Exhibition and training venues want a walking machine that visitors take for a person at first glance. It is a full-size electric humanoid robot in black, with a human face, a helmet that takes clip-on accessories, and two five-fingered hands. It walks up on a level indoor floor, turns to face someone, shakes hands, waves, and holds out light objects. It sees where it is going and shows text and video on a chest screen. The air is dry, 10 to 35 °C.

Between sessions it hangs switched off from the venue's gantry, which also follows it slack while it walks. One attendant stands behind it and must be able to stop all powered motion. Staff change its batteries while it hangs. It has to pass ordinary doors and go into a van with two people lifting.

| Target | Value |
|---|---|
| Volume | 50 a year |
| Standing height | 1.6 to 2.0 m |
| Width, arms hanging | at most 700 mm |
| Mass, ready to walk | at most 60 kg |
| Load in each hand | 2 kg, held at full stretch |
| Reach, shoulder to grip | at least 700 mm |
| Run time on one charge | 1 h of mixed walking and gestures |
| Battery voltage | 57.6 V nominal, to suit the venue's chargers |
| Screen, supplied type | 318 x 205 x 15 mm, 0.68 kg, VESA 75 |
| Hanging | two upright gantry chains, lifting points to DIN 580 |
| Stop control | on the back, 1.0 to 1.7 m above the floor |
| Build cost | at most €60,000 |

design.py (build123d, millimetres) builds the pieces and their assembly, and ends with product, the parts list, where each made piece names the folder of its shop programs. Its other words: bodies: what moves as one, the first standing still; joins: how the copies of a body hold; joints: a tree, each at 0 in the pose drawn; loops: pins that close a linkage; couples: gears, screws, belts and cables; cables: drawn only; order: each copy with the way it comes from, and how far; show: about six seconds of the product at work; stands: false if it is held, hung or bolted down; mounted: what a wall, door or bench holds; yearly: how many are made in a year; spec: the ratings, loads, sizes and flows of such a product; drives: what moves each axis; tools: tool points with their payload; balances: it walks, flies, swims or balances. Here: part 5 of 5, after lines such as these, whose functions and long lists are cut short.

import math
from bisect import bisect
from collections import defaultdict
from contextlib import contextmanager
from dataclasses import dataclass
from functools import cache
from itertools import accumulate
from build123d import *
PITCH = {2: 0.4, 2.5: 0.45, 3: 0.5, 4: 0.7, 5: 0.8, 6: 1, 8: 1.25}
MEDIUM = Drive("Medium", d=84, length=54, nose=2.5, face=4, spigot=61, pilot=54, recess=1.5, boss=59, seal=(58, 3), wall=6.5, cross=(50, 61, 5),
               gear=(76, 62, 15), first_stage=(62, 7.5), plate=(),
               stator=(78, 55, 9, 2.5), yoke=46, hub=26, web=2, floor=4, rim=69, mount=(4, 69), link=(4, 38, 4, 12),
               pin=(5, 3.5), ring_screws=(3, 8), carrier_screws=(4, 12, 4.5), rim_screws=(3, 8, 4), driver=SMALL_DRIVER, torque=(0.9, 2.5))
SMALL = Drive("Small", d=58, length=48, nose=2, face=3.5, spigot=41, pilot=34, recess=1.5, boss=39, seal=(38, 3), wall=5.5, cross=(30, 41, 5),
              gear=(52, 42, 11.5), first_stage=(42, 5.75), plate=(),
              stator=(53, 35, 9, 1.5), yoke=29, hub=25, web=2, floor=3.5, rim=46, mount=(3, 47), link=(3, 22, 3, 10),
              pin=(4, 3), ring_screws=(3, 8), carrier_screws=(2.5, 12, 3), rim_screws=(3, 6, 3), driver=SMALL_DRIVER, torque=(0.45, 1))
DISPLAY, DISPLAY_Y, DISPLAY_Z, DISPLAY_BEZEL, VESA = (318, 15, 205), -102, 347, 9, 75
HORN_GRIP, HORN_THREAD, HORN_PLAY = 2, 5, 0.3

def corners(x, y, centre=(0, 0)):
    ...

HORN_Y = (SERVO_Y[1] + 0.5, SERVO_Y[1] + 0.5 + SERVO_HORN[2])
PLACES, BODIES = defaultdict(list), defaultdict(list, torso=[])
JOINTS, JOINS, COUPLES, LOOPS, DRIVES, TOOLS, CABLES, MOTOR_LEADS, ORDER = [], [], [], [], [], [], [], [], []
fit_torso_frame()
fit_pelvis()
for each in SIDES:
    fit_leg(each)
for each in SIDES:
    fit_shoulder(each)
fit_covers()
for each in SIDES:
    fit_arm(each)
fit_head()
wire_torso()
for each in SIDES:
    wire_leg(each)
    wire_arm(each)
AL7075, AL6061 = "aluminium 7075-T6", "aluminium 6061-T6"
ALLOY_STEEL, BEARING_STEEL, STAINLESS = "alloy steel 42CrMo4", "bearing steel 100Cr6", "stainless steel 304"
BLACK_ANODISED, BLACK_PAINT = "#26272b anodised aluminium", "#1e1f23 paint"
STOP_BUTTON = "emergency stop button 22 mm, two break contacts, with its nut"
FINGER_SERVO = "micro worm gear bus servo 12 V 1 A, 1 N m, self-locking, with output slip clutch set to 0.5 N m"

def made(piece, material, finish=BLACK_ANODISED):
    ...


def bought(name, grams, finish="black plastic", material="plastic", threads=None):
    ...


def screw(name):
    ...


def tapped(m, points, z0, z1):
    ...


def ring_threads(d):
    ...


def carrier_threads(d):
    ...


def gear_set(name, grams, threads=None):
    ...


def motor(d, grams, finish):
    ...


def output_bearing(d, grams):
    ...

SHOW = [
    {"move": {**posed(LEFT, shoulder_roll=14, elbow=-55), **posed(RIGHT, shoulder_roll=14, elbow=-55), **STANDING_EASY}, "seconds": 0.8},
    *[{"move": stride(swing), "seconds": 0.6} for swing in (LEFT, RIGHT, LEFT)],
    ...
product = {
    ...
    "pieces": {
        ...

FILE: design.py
        "Small rotor encoder ring": bought("encoder magnet ring 15 x 21 x 2, diametral", 2, "steel", "steel"),
        "Medium sun gear": gear_set("Medium", 3),
        "Medium stator": motor(MEDIUM, 150, "copper"),
        "Small output encoder ring": bought("encoder magnet ring 8 x 12 x 2, diametral", 1, "steel", "steel"),
        "Medium cover": made("Medium cover", AL6061),
        "Small thermal pad": bought("thermal gap pad 1 mm, 6 W/mK, 7 x 19", 0.3, "grey plastic", "silicone"),
        "Small driver board": made("Small driver board", "FR4", "green plastic"),
        "Small drive socket": bought("XT30 (2+2) board socket 80 V 15 A", 2),
        "Cap screw M2x5": screw("ISO4762 M2x5"),
        "Countersunk screw M3x8": screw("ISO10642 M3x8"),
        "Small drive plug": bought("XT30 (2+2) angled plug 80 V 15 A", 3),
        "Countersunk screw M4x12": screw("ISO10642 M4x12"),
        "Ankle crank": made("Ankle crank", AL7075),
        "Ankle sleeve": made("Ankle sleeve", BEARING_STEEL, "steel"),
        "Ankle washer": bought("thrust washer 12 x 22 x 1, bronze", 2.3, "bronze", "phosphor bronze"),
        "Foot": made("Foot", AL7075),
        "Sole": made("Sole", "rubber", "#2a2a2c rubber"),
        "Ankle needle bearing": bought("needle bearing HK1210, 12 x 16 x 10", 5, "steel", "steel"),
        "Ankle rod": made("Ankle rod", ALLOY_STEEL, "blackened steel"),
        "Ankle rod bush": bought("PTFE-lined steel bush 1008 DU, 10 x 12 x 8", 2, "steel", "steel"),
        "Ankle rod pin": made("Ankle rod pin", ALLOY_STEEL, "steel"),
        "Knee rod pin": bought("hardened and ground dowel pin ISO 8734 12 x 32", 28, "steel", "steel"),
        "Knee rod": made("Knee rod", ALLOY_STEEL, "blackened steel"),
        "Knee bush": bought("PTFE-lined steel bush 1612 DU, 16 x 18 x 12", 5, "steel", "steel"),
        "Knee rod bush": bought("PTFE-lined steel bush 1212 DU, 12 x 14 x 12", 3.7, "steel", "steel"),
        "Left shin outer": made("Left shin outer", AL7075),
        "Cap screw M4x16": screw("ISO4762 M4x16"),
        "Cap screw M5x40": screw("ISO4762 M5x40"),
        "Knee crank pin": made("Knee crank pin", ALLOY_STEEL, "steel"),
        "Left thigh outer": made("Left thigh outer", AL7075),
        "Loop guide": bought("bonded nylon half saddle 6.5 mm, loose on a 6 mm cable", 0.4),
        "Loop grip": bought("bonded nylon half saddle, tight on a 6 mm cable", 0.4),
        "Hip cap": made("Hip cap", AL7075),
        "Cap screw M5x20": screw("ISO4762 M5x20"),
        "Right thigh inner": made("Right thigh inner", AL7075),
        "Right shin inner": made("Right shin inner", AL7075),
        "Right shin outer": made("Right shin outer", AL7075),
        "Right thigh outer": made("Right thigh outer", AL7075),
        "Shoulder barrel": made("Shoulder barrel", AL6061),
        "Countersunk screw M4x14": screw("ISO10642 M4x14"),
        "Left shoulder yoke": made("Left shoulder yoke", AL7075),
        "Left shoulder cap": made("Left shoulder cap", "PA12", BLACK_PAINT),
        "Right shoulder yoke": made("Right shoulder yoke", AL7075),
        "Right shoulder cap": made("Right shoulder cap", "PA12", BLACK_PAINT),
        "Pelvis cover": made("Pelvis cover", "PA12", BLACK_PAINT),
        "Front chest cover": made("Front chest cover", "PA12", BLACK_PAINT),
        "Display cable bush": bought("nylon cable bush for a 16 mm hole", 0.3),
        "Display": bought("14 inch touch display 12 V 9 W, VESA 75", 680, "#0c0d10 plastic", "plastic", tapped(4, corners(VESA, VESA), 0, 9)),
        "Rear chest cover": made("Rear chest cover", "PA12", BLACK_PAINT),
        "Fan": bought("fan 60 x 10, 12 V 2 W", 26),
        "Tapping screw 2.9x16": screw("TAPPING 2.9x16"),
        "Stop button": bought(STOP_BUTTON, 30, "#b01818 plastic", "plastic", [{"male": True, "d": 22, "pitch": 1, "from": [0, 0, 0], "to": [0, 0, -22]}]),
        "Stop button nut": bought(STOP_BUTTON, 3, "black plastic", "plastic", [{"male": False, "d": 22, "pitch": 1, "from": [0, 0, 0], "to": [0, 0, 4]}]),
        "Button screw M3x6": screw("ISO7380 M3x6"),
        "Front belly cover": made("Front belly cover", "PA12", BLACK_PAINT),
        "Panel socket": bought("USB-C panel socket", 6),
        "Rear belly cover": made("Rear belly cover", "PA12", BLACK_PAINT),
        "Battery pack": bought("lithium pack 57.6 V 7.5 Ah with on button, protection, thermistor, fuse and spring catch", 2450, "#232427 plastic"),
        "Cap screw M4x10": screw("ISO4762 M4x10"),
        "Lead plug": bought("USB-C plug", 4),
        "Shoulder link": made("Shoulder link", AL7075),
        "Small housing": made("Small housing", AL7075),
        "Small output bearing outer": output_bearing(SMALL, 11),
        "Small output bearing inner": output_bearing(SMALL, 10),
        "Small output seal": bought("lip seal, moulded to size, 34 x 38 x 3", 0.6, "black rubber", "rubber NBR"),
        "Small flange": made("Small flange", AL7075),
        "Small centre tube": made("Small centre tube", STAINLESS, "stainless steel"),
        "Small ring gear": gear_set("Small", 38, ring_threads(SMALL)),
        "Small planet carrier": gear_set("Small", 44, carrier_threads(SMALL)),
        "Cap screw M3x8": screw("ISO4762 M3x8"),
        "Cap screw M2.5x12": screw("ISO4762 M2.5x12"),
        "Small bulkhead": made("Small bulkhead", AL6061, "aluminium"),
        "Small rotor shaft": made("Small rotor shaft", ALLOY_STEEL, "steel"),
        "Small rotor": motor(SMALL, 16, "steel"),
        "Small sun gear": gear_set("Small", 2),
        "Small stator": motor(SMALL, 75, "copper"),
        "Small cover": made("Small cover", AL6061),
        "Countersunk screw M3x6": screw("ISO10642 M3x6"),
        "Countersunk screw M3x12": screw("ISO10642 M3x12"),
        "Left upper arm": made("Left upper arm", AL7075),
        "Cap screw M3x16": screw("ISO4762 M3x16"),
        "Countersunk screw M3x10": screw("ISO10642 M3x10"),
        "Left upper arm cover": made("Left upper arm cover", "PA12", BLACK_PAINT),
        "Button screw M3x10": screw("ISO7380 M3x10"),
        "Left forearm": made("Left forearm", AL7075),
        "Left forearm cover": made("Left forearm cover", "PA12", BLACK_PAINT),
        "Wrist cuff": made("Wrist cuff", AL6061),
        "Cap screw M4x14": screw("ISO4762 M4x14"),
        "Left palm": made("Left palm", "PA12", BLACK_PAINT),
        "Finger servo": bought(FINGER_SERVO, 24),
        "Finger servo shaft": bought(FINGER_SERVO, 1.5, "steel", "steel", [{"male": False, "d": 2, "pitch": PITCH[2], "from": [0, HORN_Y[1], 0], "to": [0, HORN_Y[1] - HORN_THREAD, 0]}]),
        "Left finger": made("Left finger", "PA12", BLACK_PAINT),
        "Cap screw M2x6": screw("ISO4762 M2x6"),
        "Tapping screw 2.2x9.5": screw("TAPPING 2.2x9.5"),
        "Left thumb": made("Left thumb", "PA12", BLACK_PAINT),
        "Left hand back": made("Left hand back", "PA12", BLACK_PAINT),
        "Tapping screw 2.9x13": screw("TAPPING 2.9x13"),
        "Right upper arm": made("Right upper arm", AL7075),
        "Right upper arm cover": made("Right upper arm cover", "PA12", BLACK_PAINT),
        "Right forearm": made("Right forearm", AL7075),
        "Right forearm cover": made("Right forearm cover", "PA12", BLACK_PAINT),
        "Right palm": made("Right palm", "PA12", BLACK_PAINT),
        "Right finger": made("Right finger", "PA12", BLACK_PAINT),
        "Right thumb": made("Right thumb", "PA12", BLACK_PAINT),
        "Right hand back": made("Right hand back", "PA12", BLACK_PAINT),
        "Skull": made("Skull", "PA12", BLACK_PAINT),
        "Face": made("Face", "PA12", BLACK_PAINT),
        "Stereo camera": bought("stereo depth camera 5 V 2 W", 72, "#101216 plastic"),
        "Tapping screw 2.9x9.5": screw("TAPPING 2.9x9.5"),
        "Helmet": made("Helmet", "PA12", BLACK_PAINT),
        "Helmet shroud": made("Helmet shroud", "PA12", BLACK_PAINT),
        "Left helmet rail": made("Left helmet rail", "PA12", BLACK_PAINT),
        "Right helmet rail": made("Right helmet rail", "PA12", BLACK_PAINT),
    },
    "bodies": dict(BODIES),
    "joins": JOINS,  # every machine screw is fitted with medium threadlocker
    "joints": JOINTS,
    "loops": LOOPS,
    "couples": COUPLES,
    "drives": DRIVES,
    "tools": TOOLS,
    # Rails. 57.6 V (67.2 V full), 2 x 30 A, 100 A peak: both packs > power board > main switch > a fuse for each limb.
    # 19 V 8 A, 12 V 8 A and 5 V 3 A: converter, fed through its own fuse ahead of that switch. 12 V 1 A for the fan and the stop button: the power board's own.
    # Either contact of the stop button opens the main switch and the hands' 12 V; the computers run on.
    # Each motor and its two encoders: the driver board in its own rear cover (large 30 A, 100 A for 0.2 s; small 10 A, 25 A for 0.2 s). There are no brakes; each driver shorts its motor as its supply opens.
    # The knee's driver has no socket, as it lies against the hip pitch flange: its leads to the hip pitch and ankle plugs are soldered in.
    # Leg trunk (57.6 V and CAN): power board > hip yaw > hip roll > hip pitch > twist loop in the thigh > knee > ankle. Waist: a lead of its own.
    # Arm trunk (57.6 V, 12 V and CAN): power board > shoulder pitch > roll > yaw > elbow > the hand's five bus servos.
    # Computers: 19 V from the converter, Ethernet to the hub. Hub: 12 V and 5 V from the converter; its bus lead brings CAN and the hands' 12 V to the power board.
    # Camera and inertial unit: USB from the hub. Display: video from the front computer, 12 V from the hub. Fan and stop button: power board.
    "cables": CABLES + MOTOR_LEADS,
    "order": ORDER,
    "show": SHOW,
    "balances": True,
    "stands": False,
    "mounted": ["Lifting eye-1", "Lifting eye-2"],  # at rest it hangs from a gantry by these
    "spec": {"grams": 48100, "volts": 57.6},
}
